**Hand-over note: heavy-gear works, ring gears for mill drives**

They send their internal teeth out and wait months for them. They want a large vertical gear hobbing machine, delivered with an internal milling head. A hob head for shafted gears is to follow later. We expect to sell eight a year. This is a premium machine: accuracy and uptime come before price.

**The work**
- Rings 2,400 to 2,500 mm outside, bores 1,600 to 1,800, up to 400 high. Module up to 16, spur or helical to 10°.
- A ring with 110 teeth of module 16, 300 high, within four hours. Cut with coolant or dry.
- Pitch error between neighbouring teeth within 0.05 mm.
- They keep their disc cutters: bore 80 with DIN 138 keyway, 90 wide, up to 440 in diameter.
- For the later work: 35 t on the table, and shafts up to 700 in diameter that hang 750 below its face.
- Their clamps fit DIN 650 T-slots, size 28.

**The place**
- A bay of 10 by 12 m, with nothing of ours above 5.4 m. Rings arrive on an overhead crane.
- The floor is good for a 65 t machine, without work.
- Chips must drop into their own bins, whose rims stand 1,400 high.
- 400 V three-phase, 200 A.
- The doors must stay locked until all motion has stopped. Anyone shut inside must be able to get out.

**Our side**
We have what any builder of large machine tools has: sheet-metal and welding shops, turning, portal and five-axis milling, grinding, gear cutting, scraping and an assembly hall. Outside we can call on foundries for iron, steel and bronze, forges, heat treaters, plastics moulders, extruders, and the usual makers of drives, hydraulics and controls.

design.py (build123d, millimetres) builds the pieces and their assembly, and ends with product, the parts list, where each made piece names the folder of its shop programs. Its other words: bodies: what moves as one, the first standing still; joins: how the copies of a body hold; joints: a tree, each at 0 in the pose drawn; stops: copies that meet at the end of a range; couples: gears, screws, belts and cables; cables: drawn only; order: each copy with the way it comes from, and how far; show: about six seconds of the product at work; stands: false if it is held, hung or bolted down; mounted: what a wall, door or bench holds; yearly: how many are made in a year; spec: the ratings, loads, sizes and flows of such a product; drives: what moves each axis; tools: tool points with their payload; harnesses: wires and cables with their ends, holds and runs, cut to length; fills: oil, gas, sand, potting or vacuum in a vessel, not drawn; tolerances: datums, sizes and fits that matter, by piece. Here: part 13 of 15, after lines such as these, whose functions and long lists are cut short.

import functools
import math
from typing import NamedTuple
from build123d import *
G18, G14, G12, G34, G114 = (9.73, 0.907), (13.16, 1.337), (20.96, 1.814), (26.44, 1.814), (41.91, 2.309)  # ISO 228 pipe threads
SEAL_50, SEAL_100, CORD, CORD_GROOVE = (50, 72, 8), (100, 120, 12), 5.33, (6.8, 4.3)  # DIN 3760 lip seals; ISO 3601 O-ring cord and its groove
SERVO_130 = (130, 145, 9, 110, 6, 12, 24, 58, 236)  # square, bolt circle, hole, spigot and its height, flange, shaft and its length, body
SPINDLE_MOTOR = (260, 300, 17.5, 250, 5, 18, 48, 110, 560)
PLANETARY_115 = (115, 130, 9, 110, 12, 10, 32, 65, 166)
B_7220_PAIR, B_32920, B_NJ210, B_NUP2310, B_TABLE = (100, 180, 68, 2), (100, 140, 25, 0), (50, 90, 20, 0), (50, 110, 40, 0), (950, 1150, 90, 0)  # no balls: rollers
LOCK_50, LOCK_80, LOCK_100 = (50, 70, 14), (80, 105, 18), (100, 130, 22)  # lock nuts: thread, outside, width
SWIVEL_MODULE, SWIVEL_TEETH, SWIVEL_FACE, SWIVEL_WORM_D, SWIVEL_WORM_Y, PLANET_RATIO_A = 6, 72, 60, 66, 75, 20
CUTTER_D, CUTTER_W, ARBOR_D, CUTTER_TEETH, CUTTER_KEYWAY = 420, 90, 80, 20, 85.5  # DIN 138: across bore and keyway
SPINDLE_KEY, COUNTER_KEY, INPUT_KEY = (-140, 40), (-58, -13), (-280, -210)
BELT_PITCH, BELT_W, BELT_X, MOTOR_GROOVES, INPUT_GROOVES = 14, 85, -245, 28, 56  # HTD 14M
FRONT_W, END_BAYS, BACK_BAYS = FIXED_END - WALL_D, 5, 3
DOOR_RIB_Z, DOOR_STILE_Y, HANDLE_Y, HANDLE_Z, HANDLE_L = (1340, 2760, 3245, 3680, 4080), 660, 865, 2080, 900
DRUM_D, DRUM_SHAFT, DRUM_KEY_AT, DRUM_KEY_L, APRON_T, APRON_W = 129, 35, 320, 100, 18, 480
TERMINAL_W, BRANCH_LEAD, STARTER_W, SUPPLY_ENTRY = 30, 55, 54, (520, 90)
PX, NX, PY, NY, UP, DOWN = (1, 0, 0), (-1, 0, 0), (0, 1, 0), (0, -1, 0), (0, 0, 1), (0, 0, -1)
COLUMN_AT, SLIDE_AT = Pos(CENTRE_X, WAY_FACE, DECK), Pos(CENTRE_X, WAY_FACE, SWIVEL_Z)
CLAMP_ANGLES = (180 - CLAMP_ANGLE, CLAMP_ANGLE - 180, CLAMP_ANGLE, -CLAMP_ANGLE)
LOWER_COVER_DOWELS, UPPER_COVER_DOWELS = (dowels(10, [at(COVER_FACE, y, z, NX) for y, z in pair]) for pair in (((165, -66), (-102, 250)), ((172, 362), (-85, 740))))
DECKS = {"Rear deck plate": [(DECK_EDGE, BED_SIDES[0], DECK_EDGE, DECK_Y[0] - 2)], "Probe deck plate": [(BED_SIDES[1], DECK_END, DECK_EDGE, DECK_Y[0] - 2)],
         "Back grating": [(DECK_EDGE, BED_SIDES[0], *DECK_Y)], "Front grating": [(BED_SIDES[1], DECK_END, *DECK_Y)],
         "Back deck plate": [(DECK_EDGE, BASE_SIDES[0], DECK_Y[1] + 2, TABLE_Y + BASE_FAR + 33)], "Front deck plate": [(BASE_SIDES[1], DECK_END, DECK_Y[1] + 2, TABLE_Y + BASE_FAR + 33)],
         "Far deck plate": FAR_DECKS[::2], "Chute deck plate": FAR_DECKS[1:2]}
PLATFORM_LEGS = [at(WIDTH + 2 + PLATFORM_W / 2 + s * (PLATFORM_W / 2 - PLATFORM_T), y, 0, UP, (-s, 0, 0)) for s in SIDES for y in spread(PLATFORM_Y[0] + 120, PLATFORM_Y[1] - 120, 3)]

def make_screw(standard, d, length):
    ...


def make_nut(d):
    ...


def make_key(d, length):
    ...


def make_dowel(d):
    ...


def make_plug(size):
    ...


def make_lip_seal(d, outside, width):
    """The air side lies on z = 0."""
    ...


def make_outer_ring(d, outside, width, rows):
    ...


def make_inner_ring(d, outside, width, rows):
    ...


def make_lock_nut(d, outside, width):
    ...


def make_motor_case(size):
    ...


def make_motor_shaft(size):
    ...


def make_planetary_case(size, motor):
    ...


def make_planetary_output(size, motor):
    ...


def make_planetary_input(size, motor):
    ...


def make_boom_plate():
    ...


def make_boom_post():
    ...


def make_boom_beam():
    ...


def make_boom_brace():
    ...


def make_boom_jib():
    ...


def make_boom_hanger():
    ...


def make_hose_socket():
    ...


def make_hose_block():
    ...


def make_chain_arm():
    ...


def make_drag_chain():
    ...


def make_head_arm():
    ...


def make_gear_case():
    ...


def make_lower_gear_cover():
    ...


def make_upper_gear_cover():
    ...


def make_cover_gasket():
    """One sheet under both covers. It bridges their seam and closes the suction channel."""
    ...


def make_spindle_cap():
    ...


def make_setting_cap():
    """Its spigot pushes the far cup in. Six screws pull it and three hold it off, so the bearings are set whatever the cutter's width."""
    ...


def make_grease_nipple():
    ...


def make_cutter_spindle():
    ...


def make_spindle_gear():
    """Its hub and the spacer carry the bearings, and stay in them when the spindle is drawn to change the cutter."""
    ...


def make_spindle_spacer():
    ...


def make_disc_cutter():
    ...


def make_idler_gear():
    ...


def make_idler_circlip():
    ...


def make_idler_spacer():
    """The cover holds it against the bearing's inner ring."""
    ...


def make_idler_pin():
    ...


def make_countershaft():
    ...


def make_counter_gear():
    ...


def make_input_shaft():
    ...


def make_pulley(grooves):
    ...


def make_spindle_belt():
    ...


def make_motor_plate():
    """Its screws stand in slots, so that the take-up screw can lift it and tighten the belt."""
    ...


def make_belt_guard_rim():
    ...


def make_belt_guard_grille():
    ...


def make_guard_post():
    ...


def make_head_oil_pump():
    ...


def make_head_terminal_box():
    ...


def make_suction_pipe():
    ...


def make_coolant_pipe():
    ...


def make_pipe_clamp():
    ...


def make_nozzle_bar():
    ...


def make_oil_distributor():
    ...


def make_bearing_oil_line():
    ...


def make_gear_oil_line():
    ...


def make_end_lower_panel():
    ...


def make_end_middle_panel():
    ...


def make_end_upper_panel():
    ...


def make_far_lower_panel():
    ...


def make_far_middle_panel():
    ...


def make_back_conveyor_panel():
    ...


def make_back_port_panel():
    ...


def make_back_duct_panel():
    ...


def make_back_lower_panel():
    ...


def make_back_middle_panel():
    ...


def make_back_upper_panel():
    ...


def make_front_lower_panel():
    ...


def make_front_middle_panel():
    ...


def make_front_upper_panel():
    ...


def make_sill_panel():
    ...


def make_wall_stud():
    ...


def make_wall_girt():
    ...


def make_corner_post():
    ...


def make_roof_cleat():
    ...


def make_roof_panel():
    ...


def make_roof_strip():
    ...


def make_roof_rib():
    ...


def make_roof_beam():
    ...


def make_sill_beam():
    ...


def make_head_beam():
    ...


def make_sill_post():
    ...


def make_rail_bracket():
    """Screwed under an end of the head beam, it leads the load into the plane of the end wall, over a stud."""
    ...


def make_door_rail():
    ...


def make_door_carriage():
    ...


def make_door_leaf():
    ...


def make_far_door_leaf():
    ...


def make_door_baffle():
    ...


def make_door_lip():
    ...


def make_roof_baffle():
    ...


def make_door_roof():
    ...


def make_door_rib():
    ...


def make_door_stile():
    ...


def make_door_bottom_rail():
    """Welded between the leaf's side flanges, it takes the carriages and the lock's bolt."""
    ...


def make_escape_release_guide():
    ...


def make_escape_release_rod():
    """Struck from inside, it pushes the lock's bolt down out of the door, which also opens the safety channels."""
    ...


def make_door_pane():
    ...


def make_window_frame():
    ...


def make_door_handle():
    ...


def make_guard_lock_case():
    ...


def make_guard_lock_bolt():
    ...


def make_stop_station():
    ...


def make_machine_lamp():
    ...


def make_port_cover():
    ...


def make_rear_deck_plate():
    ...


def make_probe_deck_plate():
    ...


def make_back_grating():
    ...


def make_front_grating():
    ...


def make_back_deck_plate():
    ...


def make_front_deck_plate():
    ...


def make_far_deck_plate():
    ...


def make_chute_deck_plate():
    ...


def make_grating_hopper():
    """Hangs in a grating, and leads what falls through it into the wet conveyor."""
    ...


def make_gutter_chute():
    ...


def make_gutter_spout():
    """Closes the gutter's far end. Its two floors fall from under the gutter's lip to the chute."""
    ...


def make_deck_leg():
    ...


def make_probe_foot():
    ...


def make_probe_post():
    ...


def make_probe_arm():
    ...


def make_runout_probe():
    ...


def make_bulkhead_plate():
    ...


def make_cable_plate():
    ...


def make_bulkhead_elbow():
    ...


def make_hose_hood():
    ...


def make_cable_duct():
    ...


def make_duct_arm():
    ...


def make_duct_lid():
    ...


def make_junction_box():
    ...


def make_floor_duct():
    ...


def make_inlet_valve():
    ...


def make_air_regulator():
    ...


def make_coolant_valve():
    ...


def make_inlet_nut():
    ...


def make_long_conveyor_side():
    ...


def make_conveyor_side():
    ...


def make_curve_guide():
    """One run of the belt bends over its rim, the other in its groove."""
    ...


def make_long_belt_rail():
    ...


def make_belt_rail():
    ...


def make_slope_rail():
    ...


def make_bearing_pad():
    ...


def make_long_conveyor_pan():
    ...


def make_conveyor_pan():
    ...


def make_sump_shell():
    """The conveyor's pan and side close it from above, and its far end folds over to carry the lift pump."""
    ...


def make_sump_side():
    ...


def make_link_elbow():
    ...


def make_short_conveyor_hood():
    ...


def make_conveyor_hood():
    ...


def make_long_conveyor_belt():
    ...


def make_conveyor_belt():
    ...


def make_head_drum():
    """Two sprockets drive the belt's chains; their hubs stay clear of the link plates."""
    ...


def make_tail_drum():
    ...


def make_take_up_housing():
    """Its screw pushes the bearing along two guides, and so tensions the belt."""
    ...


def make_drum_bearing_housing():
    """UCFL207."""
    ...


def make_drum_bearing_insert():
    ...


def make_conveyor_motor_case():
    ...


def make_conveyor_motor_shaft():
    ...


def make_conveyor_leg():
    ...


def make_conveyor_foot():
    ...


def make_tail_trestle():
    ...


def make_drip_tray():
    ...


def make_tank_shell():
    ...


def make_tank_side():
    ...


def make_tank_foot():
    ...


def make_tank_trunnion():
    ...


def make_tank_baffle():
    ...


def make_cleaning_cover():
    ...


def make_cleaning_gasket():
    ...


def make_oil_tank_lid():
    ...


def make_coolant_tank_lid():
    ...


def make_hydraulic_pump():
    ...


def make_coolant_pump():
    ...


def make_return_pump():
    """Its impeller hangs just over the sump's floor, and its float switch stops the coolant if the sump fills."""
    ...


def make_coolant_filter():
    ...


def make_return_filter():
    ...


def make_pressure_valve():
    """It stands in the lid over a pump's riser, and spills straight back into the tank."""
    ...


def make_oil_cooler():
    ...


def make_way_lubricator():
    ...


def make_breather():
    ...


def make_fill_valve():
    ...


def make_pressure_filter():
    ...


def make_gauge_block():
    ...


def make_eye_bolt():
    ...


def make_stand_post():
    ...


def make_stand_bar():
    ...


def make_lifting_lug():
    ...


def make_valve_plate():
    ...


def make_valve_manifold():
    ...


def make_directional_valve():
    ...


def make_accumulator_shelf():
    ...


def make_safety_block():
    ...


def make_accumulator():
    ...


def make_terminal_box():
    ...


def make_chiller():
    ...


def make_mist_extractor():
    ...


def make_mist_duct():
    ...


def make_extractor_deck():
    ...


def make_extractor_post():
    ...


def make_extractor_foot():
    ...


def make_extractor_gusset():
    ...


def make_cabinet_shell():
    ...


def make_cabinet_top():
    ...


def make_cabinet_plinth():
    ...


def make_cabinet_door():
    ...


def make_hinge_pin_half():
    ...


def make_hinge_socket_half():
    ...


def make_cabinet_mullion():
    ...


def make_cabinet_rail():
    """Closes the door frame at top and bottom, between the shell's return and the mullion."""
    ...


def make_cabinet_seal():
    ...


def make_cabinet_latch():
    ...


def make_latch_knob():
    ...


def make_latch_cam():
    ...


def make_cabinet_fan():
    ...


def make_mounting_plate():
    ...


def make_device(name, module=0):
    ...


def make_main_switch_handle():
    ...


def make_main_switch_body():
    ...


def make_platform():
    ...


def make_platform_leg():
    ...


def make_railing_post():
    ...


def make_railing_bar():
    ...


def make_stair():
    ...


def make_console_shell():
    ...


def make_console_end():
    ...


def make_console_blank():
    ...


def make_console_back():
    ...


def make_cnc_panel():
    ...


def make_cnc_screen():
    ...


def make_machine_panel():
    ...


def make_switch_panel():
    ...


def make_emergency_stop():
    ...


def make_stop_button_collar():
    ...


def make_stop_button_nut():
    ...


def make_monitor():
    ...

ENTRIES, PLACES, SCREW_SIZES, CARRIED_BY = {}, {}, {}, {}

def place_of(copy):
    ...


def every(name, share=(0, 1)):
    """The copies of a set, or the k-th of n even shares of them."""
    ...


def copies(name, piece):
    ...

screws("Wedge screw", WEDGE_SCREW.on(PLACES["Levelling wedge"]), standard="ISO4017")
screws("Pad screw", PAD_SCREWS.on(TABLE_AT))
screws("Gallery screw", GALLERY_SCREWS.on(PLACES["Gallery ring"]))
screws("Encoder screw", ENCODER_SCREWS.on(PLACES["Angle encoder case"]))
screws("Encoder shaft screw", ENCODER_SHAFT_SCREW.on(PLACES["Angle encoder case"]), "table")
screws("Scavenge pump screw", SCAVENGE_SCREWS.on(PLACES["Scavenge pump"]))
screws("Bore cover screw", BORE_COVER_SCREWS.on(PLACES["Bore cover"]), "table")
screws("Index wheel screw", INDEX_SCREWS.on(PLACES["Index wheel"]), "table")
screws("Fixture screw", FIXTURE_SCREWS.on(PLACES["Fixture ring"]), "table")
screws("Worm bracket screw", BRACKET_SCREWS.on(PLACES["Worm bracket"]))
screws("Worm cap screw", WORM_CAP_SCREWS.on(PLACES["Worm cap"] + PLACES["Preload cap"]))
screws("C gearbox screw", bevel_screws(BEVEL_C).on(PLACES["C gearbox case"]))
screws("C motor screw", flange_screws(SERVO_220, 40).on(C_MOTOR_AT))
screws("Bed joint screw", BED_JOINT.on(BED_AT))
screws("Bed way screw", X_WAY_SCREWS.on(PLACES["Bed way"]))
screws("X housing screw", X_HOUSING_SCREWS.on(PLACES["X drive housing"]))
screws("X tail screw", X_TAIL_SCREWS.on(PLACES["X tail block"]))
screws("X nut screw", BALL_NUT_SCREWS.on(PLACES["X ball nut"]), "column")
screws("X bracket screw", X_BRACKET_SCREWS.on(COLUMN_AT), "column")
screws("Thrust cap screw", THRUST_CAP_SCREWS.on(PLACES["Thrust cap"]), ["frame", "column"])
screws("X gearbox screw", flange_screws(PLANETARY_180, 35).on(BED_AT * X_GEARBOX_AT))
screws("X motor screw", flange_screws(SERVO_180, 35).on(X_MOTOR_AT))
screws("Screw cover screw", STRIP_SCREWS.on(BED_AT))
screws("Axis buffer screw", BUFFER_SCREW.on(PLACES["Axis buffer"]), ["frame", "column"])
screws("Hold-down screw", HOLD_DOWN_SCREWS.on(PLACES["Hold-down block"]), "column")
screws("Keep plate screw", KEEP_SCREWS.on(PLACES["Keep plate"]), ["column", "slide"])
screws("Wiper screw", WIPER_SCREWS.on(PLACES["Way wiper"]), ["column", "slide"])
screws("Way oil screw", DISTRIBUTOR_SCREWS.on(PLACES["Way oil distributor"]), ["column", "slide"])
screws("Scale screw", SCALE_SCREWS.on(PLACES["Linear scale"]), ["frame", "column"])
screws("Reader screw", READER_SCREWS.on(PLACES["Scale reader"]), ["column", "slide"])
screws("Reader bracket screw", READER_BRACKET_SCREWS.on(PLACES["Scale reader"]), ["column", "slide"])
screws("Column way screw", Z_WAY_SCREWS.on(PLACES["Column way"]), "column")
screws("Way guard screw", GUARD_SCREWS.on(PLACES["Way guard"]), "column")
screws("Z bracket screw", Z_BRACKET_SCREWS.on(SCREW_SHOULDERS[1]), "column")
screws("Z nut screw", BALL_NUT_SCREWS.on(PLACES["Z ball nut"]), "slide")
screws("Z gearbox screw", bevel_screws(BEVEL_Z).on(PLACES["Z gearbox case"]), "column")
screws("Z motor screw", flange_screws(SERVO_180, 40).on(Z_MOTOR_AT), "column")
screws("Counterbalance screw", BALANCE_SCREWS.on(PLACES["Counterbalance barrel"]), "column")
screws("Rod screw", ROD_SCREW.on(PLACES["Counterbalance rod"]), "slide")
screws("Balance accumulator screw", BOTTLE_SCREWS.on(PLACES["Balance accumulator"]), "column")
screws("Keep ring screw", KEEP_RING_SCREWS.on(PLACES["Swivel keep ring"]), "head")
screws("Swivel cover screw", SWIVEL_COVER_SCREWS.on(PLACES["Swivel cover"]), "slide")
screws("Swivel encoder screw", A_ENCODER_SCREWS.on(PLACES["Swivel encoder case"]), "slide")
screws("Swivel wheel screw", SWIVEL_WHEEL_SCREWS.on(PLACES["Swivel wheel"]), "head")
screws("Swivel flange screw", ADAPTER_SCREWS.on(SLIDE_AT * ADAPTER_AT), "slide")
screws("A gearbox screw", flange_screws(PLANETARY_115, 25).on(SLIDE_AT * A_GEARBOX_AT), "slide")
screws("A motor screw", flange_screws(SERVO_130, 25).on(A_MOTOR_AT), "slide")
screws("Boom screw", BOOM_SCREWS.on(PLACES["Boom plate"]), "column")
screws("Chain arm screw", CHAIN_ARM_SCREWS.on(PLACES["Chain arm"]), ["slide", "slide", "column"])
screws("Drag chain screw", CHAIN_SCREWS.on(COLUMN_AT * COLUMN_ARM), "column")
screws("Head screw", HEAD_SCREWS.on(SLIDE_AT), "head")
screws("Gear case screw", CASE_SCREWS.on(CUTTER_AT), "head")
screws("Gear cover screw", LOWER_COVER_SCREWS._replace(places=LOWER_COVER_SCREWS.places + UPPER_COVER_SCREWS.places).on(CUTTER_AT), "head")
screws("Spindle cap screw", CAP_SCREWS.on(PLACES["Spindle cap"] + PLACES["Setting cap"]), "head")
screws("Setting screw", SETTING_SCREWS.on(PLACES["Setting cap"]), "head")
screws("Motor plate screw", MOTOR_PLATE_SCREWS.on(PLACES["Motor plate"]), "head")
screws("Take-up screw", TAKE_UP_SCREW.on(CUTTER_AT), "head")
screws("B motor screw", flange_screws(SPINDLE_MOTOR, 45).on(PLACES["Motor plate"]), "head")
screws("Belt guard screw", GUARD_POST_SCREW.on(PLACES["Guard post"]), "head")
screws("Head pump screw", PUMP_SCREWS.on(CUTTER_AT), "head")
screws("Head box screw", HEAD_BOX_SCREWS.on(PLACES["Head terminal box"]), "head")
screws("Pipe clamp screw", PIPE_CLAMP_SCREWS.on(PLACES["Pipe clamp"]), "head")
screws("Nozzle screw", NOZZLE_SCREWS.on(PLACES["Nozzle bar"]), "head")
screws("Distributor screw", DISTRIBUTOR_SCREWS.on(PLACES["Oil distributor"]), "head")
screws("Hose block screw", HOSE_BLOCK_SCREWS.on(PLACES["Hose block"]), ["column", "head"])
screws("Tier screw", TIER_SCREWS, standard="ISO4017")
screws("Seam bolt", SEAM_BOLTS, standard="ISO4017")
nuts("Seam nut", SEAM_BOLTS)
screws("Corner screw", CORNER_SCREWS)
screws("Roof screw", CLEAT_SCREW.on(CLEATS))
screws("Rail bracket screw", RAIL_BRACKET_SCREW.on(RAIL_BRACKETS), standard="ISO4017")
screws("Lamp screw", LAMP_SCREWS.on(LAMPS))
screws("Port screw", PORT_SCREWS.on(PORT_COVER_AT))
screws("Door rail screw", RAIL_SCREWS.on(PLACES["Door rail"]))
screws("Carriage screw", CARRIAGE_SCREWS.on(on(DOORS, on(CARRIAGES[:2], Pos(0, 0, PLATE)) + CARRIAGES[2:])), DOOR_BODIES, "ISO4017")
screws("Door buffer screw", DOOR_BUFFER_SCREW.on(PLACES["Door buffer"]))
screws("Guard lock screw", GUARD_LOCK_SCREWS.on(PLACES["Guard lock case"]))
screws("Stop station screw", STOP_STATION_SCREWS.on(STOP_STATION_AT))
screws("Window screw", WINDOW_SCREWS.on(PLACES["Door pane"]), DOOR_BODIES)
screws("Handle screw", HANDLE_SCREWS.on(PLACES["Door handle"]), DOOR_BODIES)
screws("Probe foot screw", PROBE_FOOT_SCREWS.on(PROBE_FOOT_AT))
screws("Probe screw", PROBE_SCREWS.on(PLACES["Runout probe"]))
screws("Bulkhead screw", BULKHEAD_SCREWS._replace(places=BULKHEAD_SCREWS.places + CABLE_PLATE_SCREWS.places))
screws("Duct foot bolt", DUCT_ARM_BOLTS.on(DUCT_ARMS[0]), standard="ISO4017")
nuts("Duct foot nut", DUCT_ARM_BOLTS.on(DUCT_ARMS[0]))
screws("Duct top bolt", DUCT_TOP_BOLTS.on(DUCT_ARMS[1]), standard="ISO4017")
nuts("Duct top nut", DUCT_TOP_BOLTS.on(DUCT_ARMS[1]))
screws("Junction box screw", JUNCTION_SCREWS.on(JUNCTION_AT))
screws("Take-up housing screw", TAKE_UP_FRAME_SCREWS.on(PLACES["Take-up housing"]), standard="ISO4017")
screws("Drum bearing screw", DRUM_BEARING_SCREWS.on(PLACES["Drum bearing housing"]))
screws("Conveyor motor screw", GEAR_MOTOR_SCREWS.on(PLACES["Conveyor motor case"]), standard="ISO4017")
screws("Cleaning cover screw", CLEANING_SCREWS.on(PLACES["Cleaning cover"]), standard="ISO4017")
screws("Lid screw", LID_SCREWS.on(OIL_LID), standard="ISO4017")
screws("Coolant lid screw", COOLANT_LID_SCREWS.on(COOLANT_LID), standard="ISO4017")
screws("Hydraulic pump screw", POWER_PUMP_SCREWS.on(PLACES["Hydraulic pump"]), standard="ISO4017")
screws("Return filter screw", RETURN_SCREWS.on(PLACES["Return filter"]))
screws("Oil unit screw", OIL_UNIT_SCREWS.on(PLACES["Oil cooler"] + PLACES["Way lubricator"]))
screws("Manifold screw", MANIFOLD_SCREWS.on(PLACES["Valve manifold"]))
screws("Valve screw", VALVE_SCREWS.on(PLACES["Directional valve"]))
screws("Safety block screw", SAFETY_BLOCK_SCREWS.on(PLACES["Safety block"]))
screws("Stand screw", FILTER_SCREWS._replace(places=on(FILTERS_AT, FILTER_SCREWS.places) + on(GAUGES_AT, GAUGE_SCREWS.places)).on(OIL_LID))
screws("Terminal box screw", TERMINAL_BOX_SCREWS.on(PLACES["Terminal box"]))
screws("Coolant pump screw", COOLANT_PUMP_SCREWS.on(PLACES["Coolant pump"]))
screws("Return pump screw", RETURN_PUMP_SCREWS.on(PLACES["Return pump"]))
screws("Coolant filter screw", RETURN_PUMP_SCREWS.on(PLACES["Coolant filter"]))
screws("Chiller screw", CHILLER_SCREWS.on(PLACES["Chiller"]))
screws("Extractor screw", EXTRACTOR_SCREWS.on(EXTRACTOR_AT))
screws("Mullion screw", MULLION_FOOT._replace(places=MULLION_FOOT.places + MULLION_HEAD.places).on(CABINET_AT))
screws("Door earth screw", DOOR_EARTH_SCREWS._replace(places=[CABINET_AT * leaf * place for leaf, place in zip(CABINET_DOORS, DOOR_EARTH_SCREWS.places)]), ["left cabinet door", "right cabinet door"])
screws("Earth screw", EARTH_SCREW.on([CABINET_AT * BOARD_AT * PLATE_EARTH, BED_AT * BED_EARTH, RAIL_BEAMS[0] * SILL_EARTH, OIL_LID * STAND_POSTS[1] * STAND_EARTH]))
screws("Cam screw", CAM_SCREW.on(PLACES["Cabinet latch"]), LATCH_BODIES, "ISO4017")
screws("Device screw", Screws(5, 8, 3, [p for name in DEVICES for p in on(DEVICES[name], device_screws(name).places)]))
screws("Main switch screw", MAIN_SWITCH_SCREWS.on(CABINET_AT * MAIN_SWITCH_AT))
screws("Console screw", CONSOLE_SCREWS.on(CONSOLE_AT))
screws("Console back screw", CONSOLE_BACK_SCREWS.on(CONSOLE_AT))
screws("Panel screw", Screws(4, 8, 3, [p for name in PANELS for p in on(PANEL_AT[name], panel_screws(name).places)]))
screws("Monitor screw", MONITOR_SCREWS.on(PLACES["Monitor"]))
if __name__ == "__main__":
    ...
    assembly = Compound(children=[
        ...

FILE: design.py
        *copies("A gearbox case", make_planetary_case(PLANETARY_115, SERVO_130)),  # A gearbox case
        *copies("A gearbox output", make_planetary_output(PLANETARY_115, SERVO_130)),  # A gearbox output
        *copies("A gearbox input", make_planetary_input(PLANETARY_115, SERVO_130)),  # A gearbox input
        *copies("A motor case", make_motor_case(SERVO_130)),  # A motor case
        *copies("A motor shaft", make_motor_shaft(SERVO_130)),  # A motor shaft
        *copies("Boom plate", make_boom_plate()),  # Boom plate
        *copies("Boom screw", make_screw(*SCREW_SIZES["Boom screw"])),  # Boom screw
        *copies("Boom post", make_boom_post()),  # Boom post
        *copies("Boom beam", make_boom_beam()),  # Boom beam
        *copies("Boom brace", make_boom_brace()),  # Boom brace
        *copies("Boom jib", make_boom_jib()),  # Boom jib
        *copies("Boom hanger", make_boom_hanger()),  # Boom hanger
        *copies("Hose socket", make_hose_socket()),  # Hose socket
        *copies("Chain arm", make_chain_arm()),  # Chain arm
        *copies("Chain arm screw", make_screw(*SCREW_SIZES["Chain arm screw"])),  # Chain arm screw
        *copies("Drag chain", make_drag_chain()),  # Drag chain
        *copies("Head arm", make_head_arm()),  # Head arm
        *copies("Head screw", make_screw(*SCREW_SIZES["Head screw"])),  # Head screw
        *copies("Gear case", make_gear_case()),  # Gear case
        *copies("Gear case screw", make_screw(*SCREW_SIZES["Gear case screw"])),  # Gear case screw
        *copies("Lower gear cover", make_lower_gear_cover()),  # Lower gear cover
        *copies("Upper gear cover", make_upper_gear_cover()),  # Upper gear cover
        *copies("Gear cover screw", make_screw(*SCREW_SIZES["Gear cover screw"])),  # Gear cover screw
        *copies("Gear cover dowel", make_dowel(LOWER_COVER_DOWELS.d)),  # Gear cover dowel
        *copies("Spindle seal", make_lip_seal(*SEAL_100)),  # Spindle seal
        *copies("Spindle cap", make_spindle_cap()),  # Spindle cap
        *copies("Setting cap", make_setting_cap()),  # Setting cap
        *copies("Grease nipple", make_grease_nipple()),  # Grease nipple
        *copies("Cover gasket", make_cover_gasket()),  # Cover gasket
        *copies("Spindle cap screw", make_screw(*SCREW_SIZES["Spindle cap screw"])),  # Spindle cap screw
        *copies("Cutter spindle", make_cutter_spindle()),  # Cutter spindle
        *copies("Spindle gear", make_spindle_gear()),  # Spindle gear
        *copies("Spindle spacer", make_spindle_spacer()),  # Spindle spacer
        *copies("Disc cutter", make_disc_cutter()),  # Disc cutter
        *copies("Spindle key", make_key(ARBOR_D, SPINDLE_KEY[1] - SPINDLE_KEY[0])),  # Spindle key
        *copies("Spindle bearing outer ring", make_outer_ring(*B_32920)),  # Spindle bearing outer ring
        *copies("Spindle bearing inner ring", make_inner_ring(*B_32920)),  # Spindle bearing inner ring
        *copies("Spindle lock nut", make_lock_nut(*LOCK_80)),  # Spindle lock nut
        *copies("Idler pin", make_idler_pin()),  # Idler pin
        *copies("Idler gear", make_idler_gear()),  # Idler gear
        *copies("Idler circlip", make_idler_circlip()),  # Idler circlip
        *copies("Idler spacer", make_idler_spacer()),  # Idler spacer
        *copies("Idler bearing outer ring", make_outer_ring(*B_NUP2310)),  # Idler bearing outer ring
        *copies("Idler bearing inner ring", make_inner_ring(*B_NUP2310)),  # Idler bearing inner ring
        *copies("Countershaft", make_countershaft()),  # Countershaft
        *copies("Counter gear", make_counter_gear()),  # Counter gear
        *copies("Counter key", make_key(60, 45)),  # Counter key
        *copies("Input shaft", make_input_shaft()),  # Input shaft
        *copies("Shaft bearing outer ring", make_outer_ring(*B_NJ210)),  # Shaft bearing outer ring
        *copies("Shaft bearing inner ring", make_inner_ring(*B_NJ210)),  # Shaft bearing inner ring
        *copies("Input pulley", make_pulley(INPUT_GROOVES)),  # Input pulley
        *copies("Motor pulley", make_pulley(MOTOR_GROOVES)),  # Motor pulley
        *copies("Spindle belt", make_spindle_belt()),  # Spindle belt
        *copies("Motor plate", make_motor_plate()),  # Motor plate
        *copies("Motor plate screw", make_screw(*SCREW_SIZES["Motor plate screw"])),  # Motor plate screw
        *copies("Take-up screw", make_screw(*SCREW_SIZES["Take-up screw"])),  # Take-up screw
        *copies("B motor case", make_motor_case(SPINDLE_MOTOR)),  # B motor case
        *copies("B motor shaft", make_motor_shaft(SPINDLE_MOTOR)),  # B motor shaft
        *copies("Guard post", make_guard_post()),  # Guard post
        *copies("Belt guard rim", make_belt_guard_rim()),  # Belt guard rim
        *copies("Belt guard grille", make_belt_guard_grille()),  # Belt guard grille
        *copies("Belt guard screw", make_screw(*SCREW_SIZES["Belt guard screw"])),  # Belt guard screw
        *copies("Head oil pump", make_head_oil_pump()),  # Head oil pump
        *copies("Head terminal box", make_head_terminal_box()),  # Head terminal box
        *copies("Suction pipe", make_suction_pipe()),  # Suction pipe
        *copies("Coolant pipe", make_coolant_pipe()),  # Coolant pipe
        *copies("Pipe clamp", make_pipe_clamp()),  # Pipe clamp
        *copies("Pipe clamp screw", make_screw(*SCREW_SIZES["Pipe clamp screw"])),  # Pipe clamp screw
        *copies("Nozzle bar", make_nozzle_bar()),  # Nozzle bar
        *copies("Nozzle plug", make_plug(G34)),  # Nozzle plug
        *copies("Nozzle screw", make_screw(*SCREW_SIZES["Nozzle screw"])),  # Nozzle screw
        *copies("Oil distributor", make_oil_distributor()),  # Oil distributor
        *copies("Distributor screw", make_screw(*SCREW_SIZES["Distributor screw"])),  # Distributor screw
        *copies("Bearing oil line", make_bearing_oil_line()),  # Bearing oil line
        *copies("Gear oil line", make_gear_oil_line()),  # Gear oil line
        *copies("Hose block", make_hose_block()),  # Hose block
        *copies("Hose block screw", make_screw(*SCREW_SIZES["Hose block screw"])),  # Hose block screw
        *copies("End lower panel", make_end_lower_panel()),  # End lower panel
        *copies("End middle panel", make_end_middle_panel()),  # End middle panel
        *copies("End upper panel", make_end_upper_panel()),  # End upper panel
        *copies("Far lower panel", make_far_lower_panel()),  # Far lower panel
        *copies("Far middle panel", make_far_middle_panel()),  # Far middle panel
        *copies("Back conveyor panel", make_back_conveyor_panel()),  # Back conveyor panel
        *copies("Back port panel", make_back_port_panel()),  # Back port panel
        *copies("Back upper panel", make_back_upper_panel()),  # Back upper panel
        *copies("Back lower panel", make_back_lower_panel()),  # Back lower panel
        *copies("Back middle panel", make_back_middle_panel()),  # Back middle panel
        *copies("Back duct panel", make_back_duct_panel()),  # Back duct panel
        *copies("Front lower panel", make_front_lower_panel()),  # Front lower panel
        *copies("Front middle panel", make_front_middle_panel()),  # Front middle panel
        *copies("Front upper panel", make_front_upper_panel()),  # Front upper panel
        *copies("Sill panel", make_sill_panel()),  # Sill panel
        *copies("Wall stud", make_wall_stud()),  # Wall stud
        *copies("Wall girt", make_wall_girt()),  # Wall girt
        *copies("Corner post", make_corner_post()),  # Corner post
        *copies("Tier screw", make_screw(*SCREW_SIZES["Tier screw"])),  # Tier screw
        *copies("Seam nut", make_nut(SCREW_SIZES["Seam nut"][1])),  # Seam nut
        *copies("Corner screw", make_screw(*SCREW_SIZES["Corner screw"])),  # Corner screw
        *copies("Roof cleat", make_roof_cleat()),  # Roof cleat
        *copies("Roof panel", make_roof_panel()),  # Roof panel
        *copies("Roof strip", make_roof_strip()),  # Roof strip
        *copies("Rail bracket", make_rail_bracket()),  # Rail bracket
        *copies("Sill beam", make_sill_beam()),  # Sill beam
        *copies("Head beam", make_head_beam()),  # Head beam
        *copies("Sill post", make_sill_post()),  # Sill post
        *copies("Machine lamp", make_machine_lamp()),  # Machine lamp
        *copies("Port cover", make_port_cover()),  # Port cover
        *copies("Door rail", make_door_rail()),  # Door rail
        *copies("Door carriage", make_door_carriage()),  # Door carriage
        *copies("Carriage screw", make_screw(*SCREW_SIZES["Carriage screw"])),  # Carriage screw
        *copies("Guard lock case", make_guard_lock_case()),  # Guard lock case
        *copies("Guard lock bolt", make_guard_lock_bolt()),  # Guard lock bolt
        *copies("Stop station", make_stop_station()),  # Stop station
        *copies("Door leaf", make_door_leaf()),  # Door leaf
        *copies("Far door leaf", make_far_door_leaf()),  # Far door leaf
        *copies("Door baffle", make_door_baffle()),  # Door baffle
        *copies("Door lip", make_door_lip()),  # Door lip
        *copies("Roof baffle", make_roof_baffle()),  # Roof baffle
        *copies("Door roof", make_door_roof()),  # Door roof
        *copies("Door rib", make_door_rib()),  # Door rib
        *copies("Door stile", make_door_stile()),  # Door stile
        *copies("Door bottom rail", make_door_bottom_rail()),  # Door bottom rail
        *copies("Escape release guide", make_escape_release_guide()),  # Escape release guide
        *copies("Escape release rod", make_escape_release_rod()),  # Escape release rod
        *copies("Roof rib", make_roof_rib()),  # Roof rib
        *copies("Roof beam", make_roof_beam()),  # Roof beam
        *copies("Door pane", make_door_pane()),  # Door pane
        *copies("Window frame", make_window_frame()),  # Window frame
        *copies("Window screw", make_screw(*SCREW_SIZES["Window screw"])),  # Window screw
        *copies("Door handle", make_door_handle()),  # Door handle
        *copies("Rear deck plate", make_rear_deck_plate()),  # Rear deck plate
        *copies("Probe deck plate", make_probe_deck_plate()),  # Probe deck plate
        *copies("Back grating", make_back_grating()),  # Back grating
        *copies("Front grating", make_front_grating()),  # Front grating
        *copies("Back deck plate", make_back_deck_plate()),  # Back deck plate
        *copies("Front deck plate", make_front_deck_plate()),  # Front deck plate
        *copies("Far deck plate", make_far_deck_plate()),  # Far deck plate
        *copies("Chute deck plate", make_chute_deck_plate()),  # Chute deck plate
        *copies("Grating hopper", make_grating_hopper()),  # Grating hopper
        *copies("Gutter chute", make_gutter_chute()),  # Gutter chute
        *copies("Gutter spout", make_gutter_spout()),  # Gutter spout
        *copies("Deck leg", make_deck_leg()),  # Deck leg
        *copies("Probe foot", make_probe_foot()),  # Probe foot
        *copies("Probe post", make_probe_post()),  # Probe post
        *copies("Probe arm", make_probe_arm()),  # Probe arm
        *copies("Runout probe", make_runout_probe()),  # Runout probe
        *copies("Bulkhead plate", make_bulkhead_plate()),  # Bulkhead plate
        *copies("Hose hood", make_hose_hood()),  # Hose hood
        *copies("Cable plate", make_cable_plate()),  # Cable plate
        *copies("Bulkhead screw", make_screw(*SCREW_SIZES["Bulkhead screw"])),  # Bulkhead screw
        *copies("Bulkhead elbow", make_bulkhead_elbow()),  # Bulkhead elbow
        *copies("Cable duct", make_cable_duct()),  # Cable duct
        *copies("Duct arm", make_duct_arm()),  # Duct arm
        *copies("Duct lid", make_duct_lid()),  # Duct lid
        *copies("Junction box", make_junction_box()),  # Junction box
        *copies("Floor duct", make_floor_duct()),  # Floor duct
        *copies("Inlet valve", make_inlet_valve()),  # Inlet valve
        *copies("Air regulator", make_air_regulator()),  # Air regulator
        *copies("Coolant valve", make_coolant_valve()),  # Coolant valve
        *copies("Inlet nut", make_inlet_nut()),  # Inlet nut
        *copies("Conveyor side", make_conveyor_side()),  # Conveyor side
        *copies("Long conveyor side", make_long_conveyor_side()),  # Long conveyor side
        *copies("Long belt rail", make_long_belt_rail()),  # Long belt rail
        *copies("Long conveyor pan", make_long_conveyor_pan()),  # Long conveyor pan
        *copies("Long conveyor belt", make_long_conveyor_belt()),  # Long conveyor belt
        *copies("Link elbow", make_link_elbow()),  # Link elbow
        *copies("Tail trestle", make_tail_trestle()),  # Tail trestle
        *copies("Conveyor pan", make_conveyor_pan()),  # Conveyor pan
        *copies("Curve guide", make_curve_guide()),  # Curve guide
        *copies("Belt rail", make_belt_rail()),  # Belt rail
        *copies("Slope rail", make_slope_rail()),  # Slope rail
        *copies("Bearing pad", make_bearing_pad()),  # Bearing pad
        *copies("Sump shell", make_sump_shell()),  # Sump shell
        *copies("Sump side", make_sump_side()),  # Sump side
        *copies("Conveyor hood", make_conveyor_hood()),  # Conveyor hood
        *copies("Short conveyor hood", make_short_conveyor_hood()),  # Short conveyor hood
        *copies("Conveyor leg", make_conveyor_leg()),  # Conveyor leg
        *copies("Conveyor foot", make_conveyor_foot()),  # Conveyor foot
        *copies("Conveyor belt", make_conveyor_belt()),  # Conveyor belt
        *copies("Head drum", make_head_drum()),  # Head drum
        *copies("Drum key", make_key(DRUM_SHAFT, DRUM_KEY_L)),  # Drum key
        *copies("Tail drum", make_tail_drum()),  # Tail drum
        *copies("Drum bearing housing", make_drum_bearing_housing()),  # Drum bearing housing
        *copies("Drum bearing insert", make_drum_bearing_insert()),  # Drum bearing insert
        *copies("Take-up housing", make_take_up_housing()),  # Take-up housing
        *copies("Take-up insert", make_drum_bearing_insert()),  # Take-up insert
        *copies("Drum bearing screw", make_screw(*SCREW_SIZES["Drum bearing screw"])),  # Drum bearing screw
        *copies("Conveyor motor case", make_conveyor_motor_case()),  # Conveyor motor case
        *copies("Conveyor motor shaft", make_conveyor_motor_shaft()),  # Conveyor motor shaft
        *copies("Drip tray", make_drip_tray()),  # Drip tray
        *copies("Tank shell", make_tank_shell()),  # Tank shell
        *copies("Tank side", make_tank_side()),  # Tank side
        *copies("Tank foot", make_tank_foot()),  # Tank foot
        *copies("Tank trunnion", make_tank_trunnion()),  # Tank trunnion
        *copies("Tank baffle", make_tank_baffle()),  # Tank baffle
        *copies("Cleaning gasket", make_cleaning_gasket()),  # Cleaning gasket
        *copies("Cleaning cover", make_cleaning_cover()),  # Cleaning cover
        *copies("Oil tank lid", make_oil_tank_lid()),  # Oil tank lid
        *copies("Coolant tank lid", make_coolant_tank_lid()),  # Coolant tank lid
        *copies("Lid screw", make_screw(*SCREW_SIZES["Lid screw"])),  # Lid screw
        *copies("Hydraulic pump", make_hydraulic_pump()),  # Hydraulic pump
        *copies("Return filter", make_return_filter()),  # Return filter
        *copies("Relief valve", make_pressure_valve()),  # Relief valve
        *copies("Charging valve", make_pressure_valve()),  # Charging valve
        *copies("Oil cooler", make_oil_cooler()),  # Oil cooler
        *copies("Way lubricator", make_way_lubricator()),  # Way lubricator
        *copies("Breather", make_breather()),  # Breather
        *copies("Fill valve", make_fill_valve()),  # Fill valve
        *copies("Eye bolt", make_eye_bolt()),  # Eye bolt
        *copies("Stand post", make_stand_post()),  # Stand post
        *copies("Stand bar", make_stand_bar()),  # Stand bar
        *copies("Lifting lug", make_lifting_lug()),  # Lifting lug
        *copies("Valve plate", make_valve_plate()),  # Valve plate
        *copies("Valve manifold", make_valve_manifold()),  # Valve manifold
        *copies("Manifold screw", make_screw(*SCREW_SIZES["Manifold screw"])),  # Manifold screw
        *copies("Directional valve", make_directional_valve()),  # Directional valve
        *copies("Valve screw", make_screw(*SCREW_SIZES["Valve screw"])),  # Valve screw
        *copies("Accumulator shelf", make_accumulator_shelf()),  # Accumulator shelf
        *copies("Safety block", make_safety_block()),  # Safety block
        *copies("Accumulator", make_accumulator()),  # Accumulator
        *copies("Pressure filter", make_pressure_filter()),  # Pressure filter
        *copies("Gauge block", make_gauge_block()),  # Gauge block
        *copies("Terminal box", make_terminal_box()),  # Terminal box
        *copies("Terminal box screw", make_screw(*SCREW_SIZES["Terminal box screw"])),  # Terminal box screw
        *copies("Coolant pump", make_coolant_pump()),  # Coolant pump
        *copies("Return pump", make_return_pump()),  # Return pump
        *copies("Coolant filter", make_coolant_filter()),  # Coolant filter
        *copies("Chiller", make_chiller()),  # Chiller
        *copies("Extractor foot", make_extractor_foot()),  # Extractor foot
        *copies("Extractor post", make_extractor_post()),  # Extractor post
        *copies("Extractor gusset", make_extractor_gusset()),  # Extractor gusset
        *copies("Extractor deck", make_extractor_deck()),  # Extractor deck
        *copies("Mist extractor", make_mist_extractor()),  # Mist extractor
        *copies("Mist duct", make_mist_duct()),  # Mist duct
        *copies("Cabinet plinth", make_cabinet_plinth()),  # Cabinet plinth
        *copies("Cabinet shell", make_cabinet_shell()),  # Cabinet shell
        *copies("Cabinet top", make_cabinet_top()),  # Cabinet top
        *copies("Mounting plate", make_mounting_plate()),  # Mounting plate
        *copies("Cabinet door", make_cabinet_door()),  # Cabinet door
        *copies("Hinge pin half", make_hinge_pin_half()),  # Hinge pin half
        *copies("Hinge socket half", make_hinge_socket_half()),  # Hinge socket half
        *copies("Cabinet latch", make_cabinet_latch()),  # Cabinet latch
        *copies("Latch knob", make_latch_knob()),  # Latch knob
        *copies("Latch cam", make_latch_cam()),  # Latch cam
        *copies("Cabinet mullion", make_cabinet_mullion()),  # Cabinet mullion
        *copies("Cabinet rail", make_cabinet_rail()),  # Cabinet rail
        *copies("Cabinet seal", make_cabinet_seal()),  # Cabinet seal
        *copies("Cabinet fan", make_cabinet_fan()),  # Cabinet fan
        *copies("Main drive", make_device("Main drive")),  # Main drive
        *copies("Feed drive", make_device("Feed drive")),  # Feed drive
        *copies("Controller", make_device("Controller")),  # Controller
        *copies("Power supply", make_device("Power supply")),  # Power supply
        *copies("Safety relay", make_device("Safety relay")),  # Safety relay
        *copies("Motor starter row", make_device("Motor starter row", STARTER_W)),  # Motor starter row
        *copies("Breaker row", make_device("Breaker row", 52.5)),  # Breaker row
        *copies("Terminal row", make_device("Terminal row", 20)),  # Terminal row
        *copies("Device screw", make_screw(*SCREW_SIZES["Device screw"])),  # Device screw
        *copies("Main switch handle", make_main_switch_handle()),  # Main switch handle

        *copies("Main switch body", make_main_switch_body()),  # Main switch body
        *copies("Main switch screw", make_screw(*SCREW_SIZES["Main switch screw"])),  # Main switch screw
        *copies("Platform", make_platform()),  # Platform
        *copies("Platform leg", make_platform_leg()),  # Platform leg
        *copies("Railing post", make_railing_post()),  # Railing post
        *copies("Railing bar", make_railing_bar()),  # Railing bar
        *copies("Stair", make_stair()),  # Stair
        *copies("Console shell", make_console_shell()),  # Console shell
        *copies("Console end", make_console_end()),  # Console end
        *copies("Console blank", make_console_blank()),  # Console blank
        *copies("Console back", make_console_back()),  # Console back
        *copies("CNC panel", make_cnc_panel()),  # CNC panel
        *copies("CNC screen", make_cnc_screen()),  # CNC screen
        *copies("Machine panel", make_machine_panel()),  # Machine panel
        *copies("Switch panel", make_switch_panel()),  # Switch panel
        *copies("Panel screw", make_screw(*SCREW_SIZES["Panel screw"])),  # Panel screw
        *copies("Emergency stop", make_emergency_stop()),  # Emergency stop
        *copies("Stop button collar", make_stop_button_collar()),  # Stop button collar
        *copies("Stop button nut", make_stop_button_nut()),  # Stop button nut
        *copies("Monitor", make_monitor()),  # Monitor
    ])


# ---------------------------------------------------------------- Joins
JOINS = []


def join(kind, first, *others):
    """Joins the copies of one piece to those of the others, share by share."""
    a, b = every(first), [copy for other in others for copy in every(other)]
    count = max(len(a), len(b))
    JOINS.extend([a[k * len(a) // count], b[k * len(b) // count], kind] for k in range(count))

join("press", "Table bearing outer ring", "Table base")
join("press", "Table bearing inner ring", "Table")
join("press", "Worm key", "Worm drive shaft")
for pressed, seat in (("Index wheel dowel", "Table"), ("Bed dowel", "Table base"), ("Drive shaft seal", "Table base"), ("Head dowel", "Swivel plate"), ("Gear case dowel", "Head arm"),
                      ("Gear cover dowel", "Gear case"), ("Spindle seal", "Gear case"), ("Input shaft seal", "Upper gear cover"), ("C gearbox key", "Worm drive shaft"), ("Z screw key", "Z ball screw"),
                      ("Encoder pin", "Swivel plate"), ("Worm bush", "Axial slide")):
    join("press", pressed, seat)
join("clamp", "C gearbox input", "Cross shaft")
join("clamp", "C gearbox input-1", "C motor shaft")

join("glue", "Foot liner", "Column")
join("glue", "Way plug", "Bed way", "Column way")
join("glue", "Face liner", "Axial slide")
join("glue", "Keep liner", "Keep plate")
join("glue", "Side liner", "Column", "Taper gib-1", "Axial slide", "Taper gib-2")
join("press", "X tail bearing inner ring", "X ball screw")
join("press", "X screw seal", "X drive housing", "X tail block")
join("clamp", "X coupling", "X ball screw", "X gearbox output")
join("clamp", "Z gearbox output", "Z ball screw")
for axis_name in "XZA":
    join("clamp", f"{axis_name} gearbox input", f"{axis_name} motor shaft")
join("press", "Swivel bush", "Axial slide")
join("glue", "Swivel liner", "Swivel plate")
join("clamp", "Swivel encoder shaft", "Encoder pin")
join("clamp", "A coupling", "A gearbox output", "Swivel worm")
join("press", "Swivel tail bearing outer ring", "Axial slide")
join("press", "Swivel tail bearing inner ring", "Swivel worm")
join("weld", "Way guard end", "Way guard")
join("weld", "Boom post", "Boom plate", "Boom beam", "Boom brace")
join("weld", "Boom beam", "Boom brace", "Boom jib")
join("weld", "Boom hanger", "Boom jib", "Hose socket")

join("press", "Idler bearing outer ring", "Idler gear")
join("press", "Idler bearing inner ring", "Idler pin")
join("snap", "Idler circlip", "Idler gear")
join("press", "Spindle bearing inner ring", "Spindle gear", "Spindle spacer")
join("press", "Shaft bearing inner ring", "Countershaft", "Input shaft")
join("press", "Countershaft", "Counter gear", "Counter key")
join("press", "Input key", "Input shaft")
join("press", "Spindle key", "Cutter spindle")
join("clamp", "Input pulley", "Input shaft")
join("clamp", "Motor pulley", "B motor shaft")
join("weld", "Belt guard rim", "Belt guard grille")
join("crimp", "Suction pipe", "Head oil pump")  # cutting rings
join("crimp", "Oil distributor", "Bearing oil line", "Gear oil line")
join("clamp", "Pipe clamp", "Coolant pipe")
join("weld", "Coolant pipe", "Nozzle bar")

def shared_out(name, owners):
    """The copies of a piece in turn: owners are (copy, how many)."""
    queue = iter(every(name))
    return {owner: [next(queue) for _ in range(count)] for owner, count in owners}


MIDDLE_PANELS = ["End middle panel-1", "Far middle panel-1", "Back port panel-1", "Back middle panel-1", *every("Front middle panel")]
UPPER_PANELS = [*every("End upper panel"), "Back upper panel-1", "Back duct panel-1", *every("Front upper panel")]
DECK_PLATES, LEAVES = [copy for name in DECKS for copy in every(name)], ["Door leaf-1", "Far door leaf-1"]
CONVEYOR_SIDES, CONVEYOR_PANS = every("Long conveyor side") + every("Conveyor side"), ["Long conveyor pan-1", "Conveyor pan-1"]
CONVEYOR_RAILS, CONVEYOR_BELTS = every("Long belt rail") + every("Belt rail"), ["Long conveyor belt-1", "Conveyor belt-1"]
WELDED_ON = {}  # stiffeners and legs by the panel that carries them
for part, owners in (("Wall stud", zip(MIDDLE_PANELS, (END_BAYS, END_BAYS, BACK_BAYS, BACK_BAYS, 2, 2))), ("Corner post", zip(MIDDLE_PANELS, (2, 2))), ("Wall girt", zip(MIDDLE_PANELS, (2, 2))),
                     ("Roof cleat", zip(UPPER_PANELS, (1, 1, 4, 4, 2, 2))), ("Rail bracket", zip(UPPER_PANELS, (1, 1))),
                     ("Roof rib", [(roof, 2) for roof in every("Door roof")]), ("Roof beam", [(roof, 3) for roof in every("Roof panel")]), ("Door rib", [(leaf, len(DOOR_RIB_Z)) for leaf in LEAVES]),
                     ("Door stile", [(leaf, 1) for leaf in LEAVES]), ("Door bottom rail", [(leaf, 1) for leaf in LEAVES]),
                     ("Deck leg", [(plate, 4) for plate in DECK_PLATES]), ("Platform leg", [("Platform-1", len(PLATFORM_LEGS))])):
    for owner, share in shared_out(part, owners).items():
        WELDED_ON.setdefault(owner, []).append(share)
        for seat in WELDED_ON[owner][0] if part == "Wall girt" else [owner]:  # girts cross the studs
            join("weld", seat, *share)
join("weld", "Sill post", "Sill beam")
join("weld", "Door roof", *LEAVES)
join("weld", "Door baffle", *LEAVES)
join("weld", "Escape release guide", *every("Door rib")[::len(DOOR_RIB_Z)])
join("weld", "Roof baffle", "Door roof")
join("glue", "Door lip", "Door baffle")
join("weld", "Grating hopper", "Back grating", "Front grating")
join("weld", "Gutter chute", "Chute deck plate")
join("weld", "Gutter spout", "Chute deck plate", "Gutter chute")
join("weld", "Probe post", "Probe foot", "Probe arm")

join("weld", "Cable duct", "Duct arm", "Duct lid")
join("weld", "Sump shell", "Sump side", "Long conveyor side-1")
for seat in ("Long conveyor pan", "Long conveyor side-2"):
    join("weld", "Sump side", seat)
join("weld", "Link elbow", *CONVEYOR_PANS)
join("weld", "Short conveyor hood", "Long conveyor side")
for part in ("Conveyor hood", "Conveyor foot"):
    join("weld", part, "Conveyor side")
for part in ("Curve guide", "Slope rail", "Bearing pad", "Conveyor leg"):
    join("weld", part, *CONVEYOR_SIDES)
for part in ("Belt rail", "Conveyor pan"):
    join("weld", part, "Conveyor side")
    join("weld", f"Long {part.lower()}", "Long conveyor side")
join("clamp", "Take-up insert", "Head drum")
join("clamp", "Drum bearing insert", "Tail drum")
join("press", "Drum key", "Head drum")
join("clamp", "Conveyor motor shaft", "Head drum")
join("weld", "Hose hood", "Bulkhead plate")
join("weld", "Tank trunnion", "Tank side-2", "Tank side-1")
join("weld", "Tank side", "Tank shell")
join("weld", "Tank baffle", "Tank shell")
join("weld", "Tank foot", "Tank shell")
join("weld", "Tank foot", "Drip tray")
join("weld", "Stand post", "Oil tank lid")
for post in ("Stand post-1", "Stand post-2"):
    join("weld", post, "Stand bar")
join("weld", "Lifting lug", "Stand bar-4")
join("weld", "Valve plate", "Stand post-1", "Stand post-3", "Accumulator shelf")
join("weld", "Extractor post", "Extractor foot")
join("weld", "Extractor post", "Extractor gusset")
join("weld", "Extractor deck", "Extractor post", "Extractor gusset")
join("press", "Mist duct", "Mist extractor")
join("weld", "Cabinet shell", "Cabinet plinth", "Cabinet top", "Mounting plate", "Hinge pin half")
join("weld", "Hinge socket half", "Cabinet door")
join("weld", "Cabinet rail", "Cabinet plinth", "Cabinet top")
join("glue", "Cabinet seal", "Cabinet shell", "Cabinet rail", "Cabinet mullion")
join("press", "Cabinet latch", "Cabinet door")
join("snap", "Cabinet fan", "Cabinet shell")
join("weld", "Platform", "Railing post", "Stair")
for bar in every("Railing bar"):
    join("weld", bar, "Railing post")
join("weld", "Console end", "Console shell")
join("weld", "Console blank", "Console shell")
join("glue", "CNC screen", "CNC panel")


# ---------------------------------------------------------------- Order of assembly
def put(names, way=UP, travel=300, share=(0, 1), **more):
    names = names if isinstance(names, list) else [names]
    return [{"put": [copy for name in names for copy in every(name, share)], "from": [round(v, 6) for v in way], "travel": travel, **more}]


def turned_with(copy, move):
    place = place_of(copy)
    return tuple(round(v, 6) + 0.0 for v in (place * Pos(*move)).position - place.position)


def fitted(name, travel=None, share=(0, 1), way=UP, also=()):
    """Each copy comes along a direction of its own frame: screws, nuts, caps and rings along their axis."""
    ways = {}
    for copy in every(name, share):
        ways.setdefault(turned_with(copy, way), []).extend([copy, *[copy.replace(name, other) for other in also]])
    return [step for along, batch in ways.items() for step in put(batch, along, travel or SCREW_SIZES[name][2] + 3)]


def led(name, *moves, share=(0, 1)):
    """Each copy comes by several moves in its own frame, listed from its place outward."""
    paths = {}
    for copy in every(name, share):
        paths.setdefault(tuple(turned_with(copy, move) for move in moves), []).append(copy)
    return [{"put": batch, "path": [list(move) for move in path]} for path, batch in paths.items()]


def bolted(*names, share=(0, 1)):
    return [step for name in names for step in fitted(name, share=share)]


def rings(name, travel=150, share=(0, 1), way=UP):
    return fitted(f"{name} outer ring", travel, share, way, [f"{name} inner ring"])


def group(name, steps, way=UP, travel=1000, **more):
    return [{"group": name, "steps": steps}, *put("@" + name, way, travel, **more)]

def worm_unit(k):
    half = (k, 2)
    steps = put("Worm bracket", share=half) + fitted("Worm bracket seal", 400, half, NX) + put("Table worm", PY, 1100, half) + rings("Worm bearing", 150, half) + fitted("Worm lock nut", 60, half)
    located = fitted("Worm cap", 60) + fitted("Sight glass", 30)
    preloaded = group("preload cylinder", put("Preload piston") + fitted("Preload O-ring", 30) + fitted("Preload cap", 90), NY, 80)
    return group(f"worm unit {k + 1}", steps + (located, preloaded)[k] + bolted("Worm cap screw", share=half), (PX, NX)[k], 600)


TABLE_STEPS = [
    *put("Levelling wedge"), *put("Table base"), *put("Bed", UP, 1200), *led("Wedge screw", (0, 0, 93), (-300, 0, 0)), *bolted("Bed joint screw"), *fitted("Bed dowel", 120), *bolted("Earth screw", share=(1, 4)),
    *group("pads", put("Hydrostatic ring") + put("Port O-ring", DOWN, 30), UP, 600), *bolted("Pad screw"), *rings("Table bearing", 800),
    *group("gallery ring", put("Gallery ring") + put("Gallery O-ring-1", DOWN, 30) + put("Gallery O-ring-2", UP, 30), UP, 700), *fitted("Gallery screw", 110),
    *put(["Angle encoder case", "Angle encoder shaft"], UP, 900), *bolted("Encoder screw"), *fitted("Sump drain plug", 30), *fitted("Scavenge pump", 50), *bolted("Scavenge pump screw"),
    *group("table", put("Table") + [step for segment in every("Index wheel") for step in put(segment, DOWN, 400)] + bolted("Index wheel screw") + fitted("Index wheel dowel", 170)), *bolted("Encoder shaft screw"),
    *group("bore cover", put("Bore cover") + put("Bore cover O-ring", DOWN, 30), UP, 200), *fitted("Bore cover screw", 100),
    *worm_unit(0), *worm_unit(1), *bolted("Worm bracket screw"),
    *[step for k in (0, 1) for step in group(f"drive shaft {k + 1}", put("Worm drive shaft", share=(k, 2)) + fitted("Worm key", 30, (k, 2), PX), PY, 1000)], *put("Drive shaft seal", PY, 120), *fitted("C gearbox key", 30, way=PX),
    *group("table gearing", put("Cross shaft") + fitted("C gearbox case", 150, way=PX, also=["C gearbox input", "C gearbox output"])
           + put(["C motor case", "C motor shaft"], PX, 150) + bolted("C motor screw"), PY, 200), *bolted("C gearbox screw"),
]

FIRST, SECOND = (0, 2), (1, 2)


def unit(axis_name, what):
    return [f"{axis_name} {what} {part}" for part in (("case", "shaft") if what == "motor" else ("case", "input", "output"))]


def thrust_stack(share, travel):
    return fitted("Bearing shim", travel, (share[0], 3)) + rings("Thrust bearing", travel, share) + fitted("Thrust cap", travel, share) + fitted("Thrust cap screw", travel, share) + fitted("Lock nut", travel, (share[0], 3))


def scale_unit(share):
    return fitted("Linear scale", 300, share, also=["Scale reader"]) + bolted("Scale screw", share=share)


def guide_linings(share, way):
    return put(("Foot liner", "Face liner")[share[0]], way, 300) + put(f"Side liner-{2 * share[0] + 1}", way, 300) + put("Reader bracket", way, 300, share) + bolted("Reader bracket screw", share=share)


def keep_plates(share, way, travel):
    lined = lambda k: put("Keep plate", share=(k, 4)) + fitted("Keep liner", 30, (k, 4))
    return [step for k in (2 * share[0], 2 * share[0] + 1) for step in group(f"keep plate {k + 1}", lined(k), way, travel)]


def guide_fittings(share, way):
    """The gib goes in thin end first."""
    gib = group(f"gib {share[0] + 1}", put("Taper gib", share=share) + put(f"Side liner-{2 * share[0] + 2}", NX, 30), way, 1200)
    return gib + fitted("Gib screw", 170, share) + fitted("Way wiper", 20, share) + fitted("Way oil distributor", 30, share) + bolted("Wiper screw", "Way oil screw", "Reader screw", share=share)


COLUMN_STEPS = [
    *put("Bed way"), *bolted("Bed way screw"), *fitted("Way plug", 20, FIRST),
    *group("x drive", put(["X ball screw", "X ball nut"]) + put("X nut bracket", NY, 400) + bolted("X nut screw") + group("x housing", put("X drive housing") + put("X screw seal-1", PY, 30), NY, 300)
           + thrust_stack(FIRST, 400) + put("X coupling", NY, 300)
           + put(unit("X", "gearbox"), NY, 150) + led("X gearbox screw", (0, 0, 38), (150, 0, 0)) + put(unit("X", "motor"), NY, 120) + bolted("X motor screw")
           + put("X screw seal-2", PY, 80) + rings("X tail bearing", 60) + fitted("X tail nut", 40) + put("X tail block", PY, 100), UP, 700),
    *bolted("X housing screw", "X tail screw"), *put("Screw cover"), *bolted("Screw cover screw"), *scale_unit(FIRST),
    *group("column", put("Column") + put("Column way", PY, 100) + bolted("Column way screw") + fitted("Way plug", 20, SECOND)
           + guide_linings(FIRST, DOWN), UP, 600),
    *keep_plates(FIRST, NY, 1300), *bolted("Keep plate screw", share=FIRST), *bolted("X bracket screw"), *guide_fittings(FIRST, NY), *scale_unit(SECOND),
    *[step for k in (0, 1) for step in group(f"hold-down {k + 1}", put("Hold-down block", share=(k, 2)) + put("Roller shoe", UP, 60, (k, 2)), NY, 400)], *fitted("Hold-down screw", 280),
    *put(["Counterbalance barrel", "Counterbalance rod"], PY, 350), *bolted("Counterbalance screw"),
    *group("slide", put("Axial slide") + guide_linings(SECOND, NY) + put("Swivel bush", PY, 250) + rings("Swivel tail bearing", 750)
           + [step for k, a in enumerate(CLAMP_ANGLES) for step in put(f"Swivel T bolt-{k + 1}", PY, 100, turn={"at": list(SLIDE_AT.position), "axis": PY, "angle": -a})]
           + group("swivel plate", put("Swivel plate") + put(["Swivel liner", "Encoder pin"], NY) + fitted("Release plug", 50) + put("Swivel wheel", NY, 200) + bolted("Swivel wheel screw"), PY, 350)
           + rings("Keep bearing", way=DOWN) + fitted("Swivel keep ring", 60) + fitted("Keep ring screw", 80) + fitted("Swivel cover", 30) + bolted("Swivel cover screw")
           + fitted("Swivel encoder case", 80, also=["Swivel encoder shaft"]) + bolted("Swivel encoder screw")
           + [step for k in range(4) for step in group(f"clamp {k + 1}", put("Swivel clamp", share=(k, 4)) + put(["Clamp O-ring", "Clamp inner O-ring"], NY, 30, (k, 4)), PY, 150)]
           + put("Swivel worm", PX, 750, lead=round(math.pi * SWIVEL_MODULE, 4), at=list(place_of("Swivel worm-1").position)) + put("Worm bush", PX, 550) + put("Bearing shim-3", PX, 150) + rings("Swivel thrust bearing") + put("Lock nut-3", PX, 60)
           + put("Swivel drive flange", PX, 60) + bolted("Swivel flange screw") + put("A coupling", PX, 150) + put(unit("A", "gearbox"), PX, 100) + led("A gearbox screw", (0, 0, 28), (100, 0, 0))
           + put(unit("A", "motor"), PX, 100) + bolted("A motor screw") + put(["Z ball screw", "Z ball nut"], DOWN, 1900) + bolted("Z nut screw"), PY, 400),
    *keep_plates(SECOND, UP, 1800), *bolted("Keep plate screw", share=SECOND), *bolted("Rod screw"), *guide_fittings(SECOND, UP),
    *put("Z bearing bracket"), *bolted("Z bracket screw"), *thrust_stack(SECOND, 300), *fitted("Z screw key", 30, way=PX),
    *put(unit("Z", "gearbox"), UP, 150), *bolted("Z gearbox screw"), *put(unit("Z", "motor"), NY, 120), *bolted("Z motor screw"),
    *[step for name in ("Axis buffer", "Axis buffer screw") for step in led(name, (0, 0, 70), (-400, 0, 0), share=FIRST) + fitted(name, 200, SECOND)],
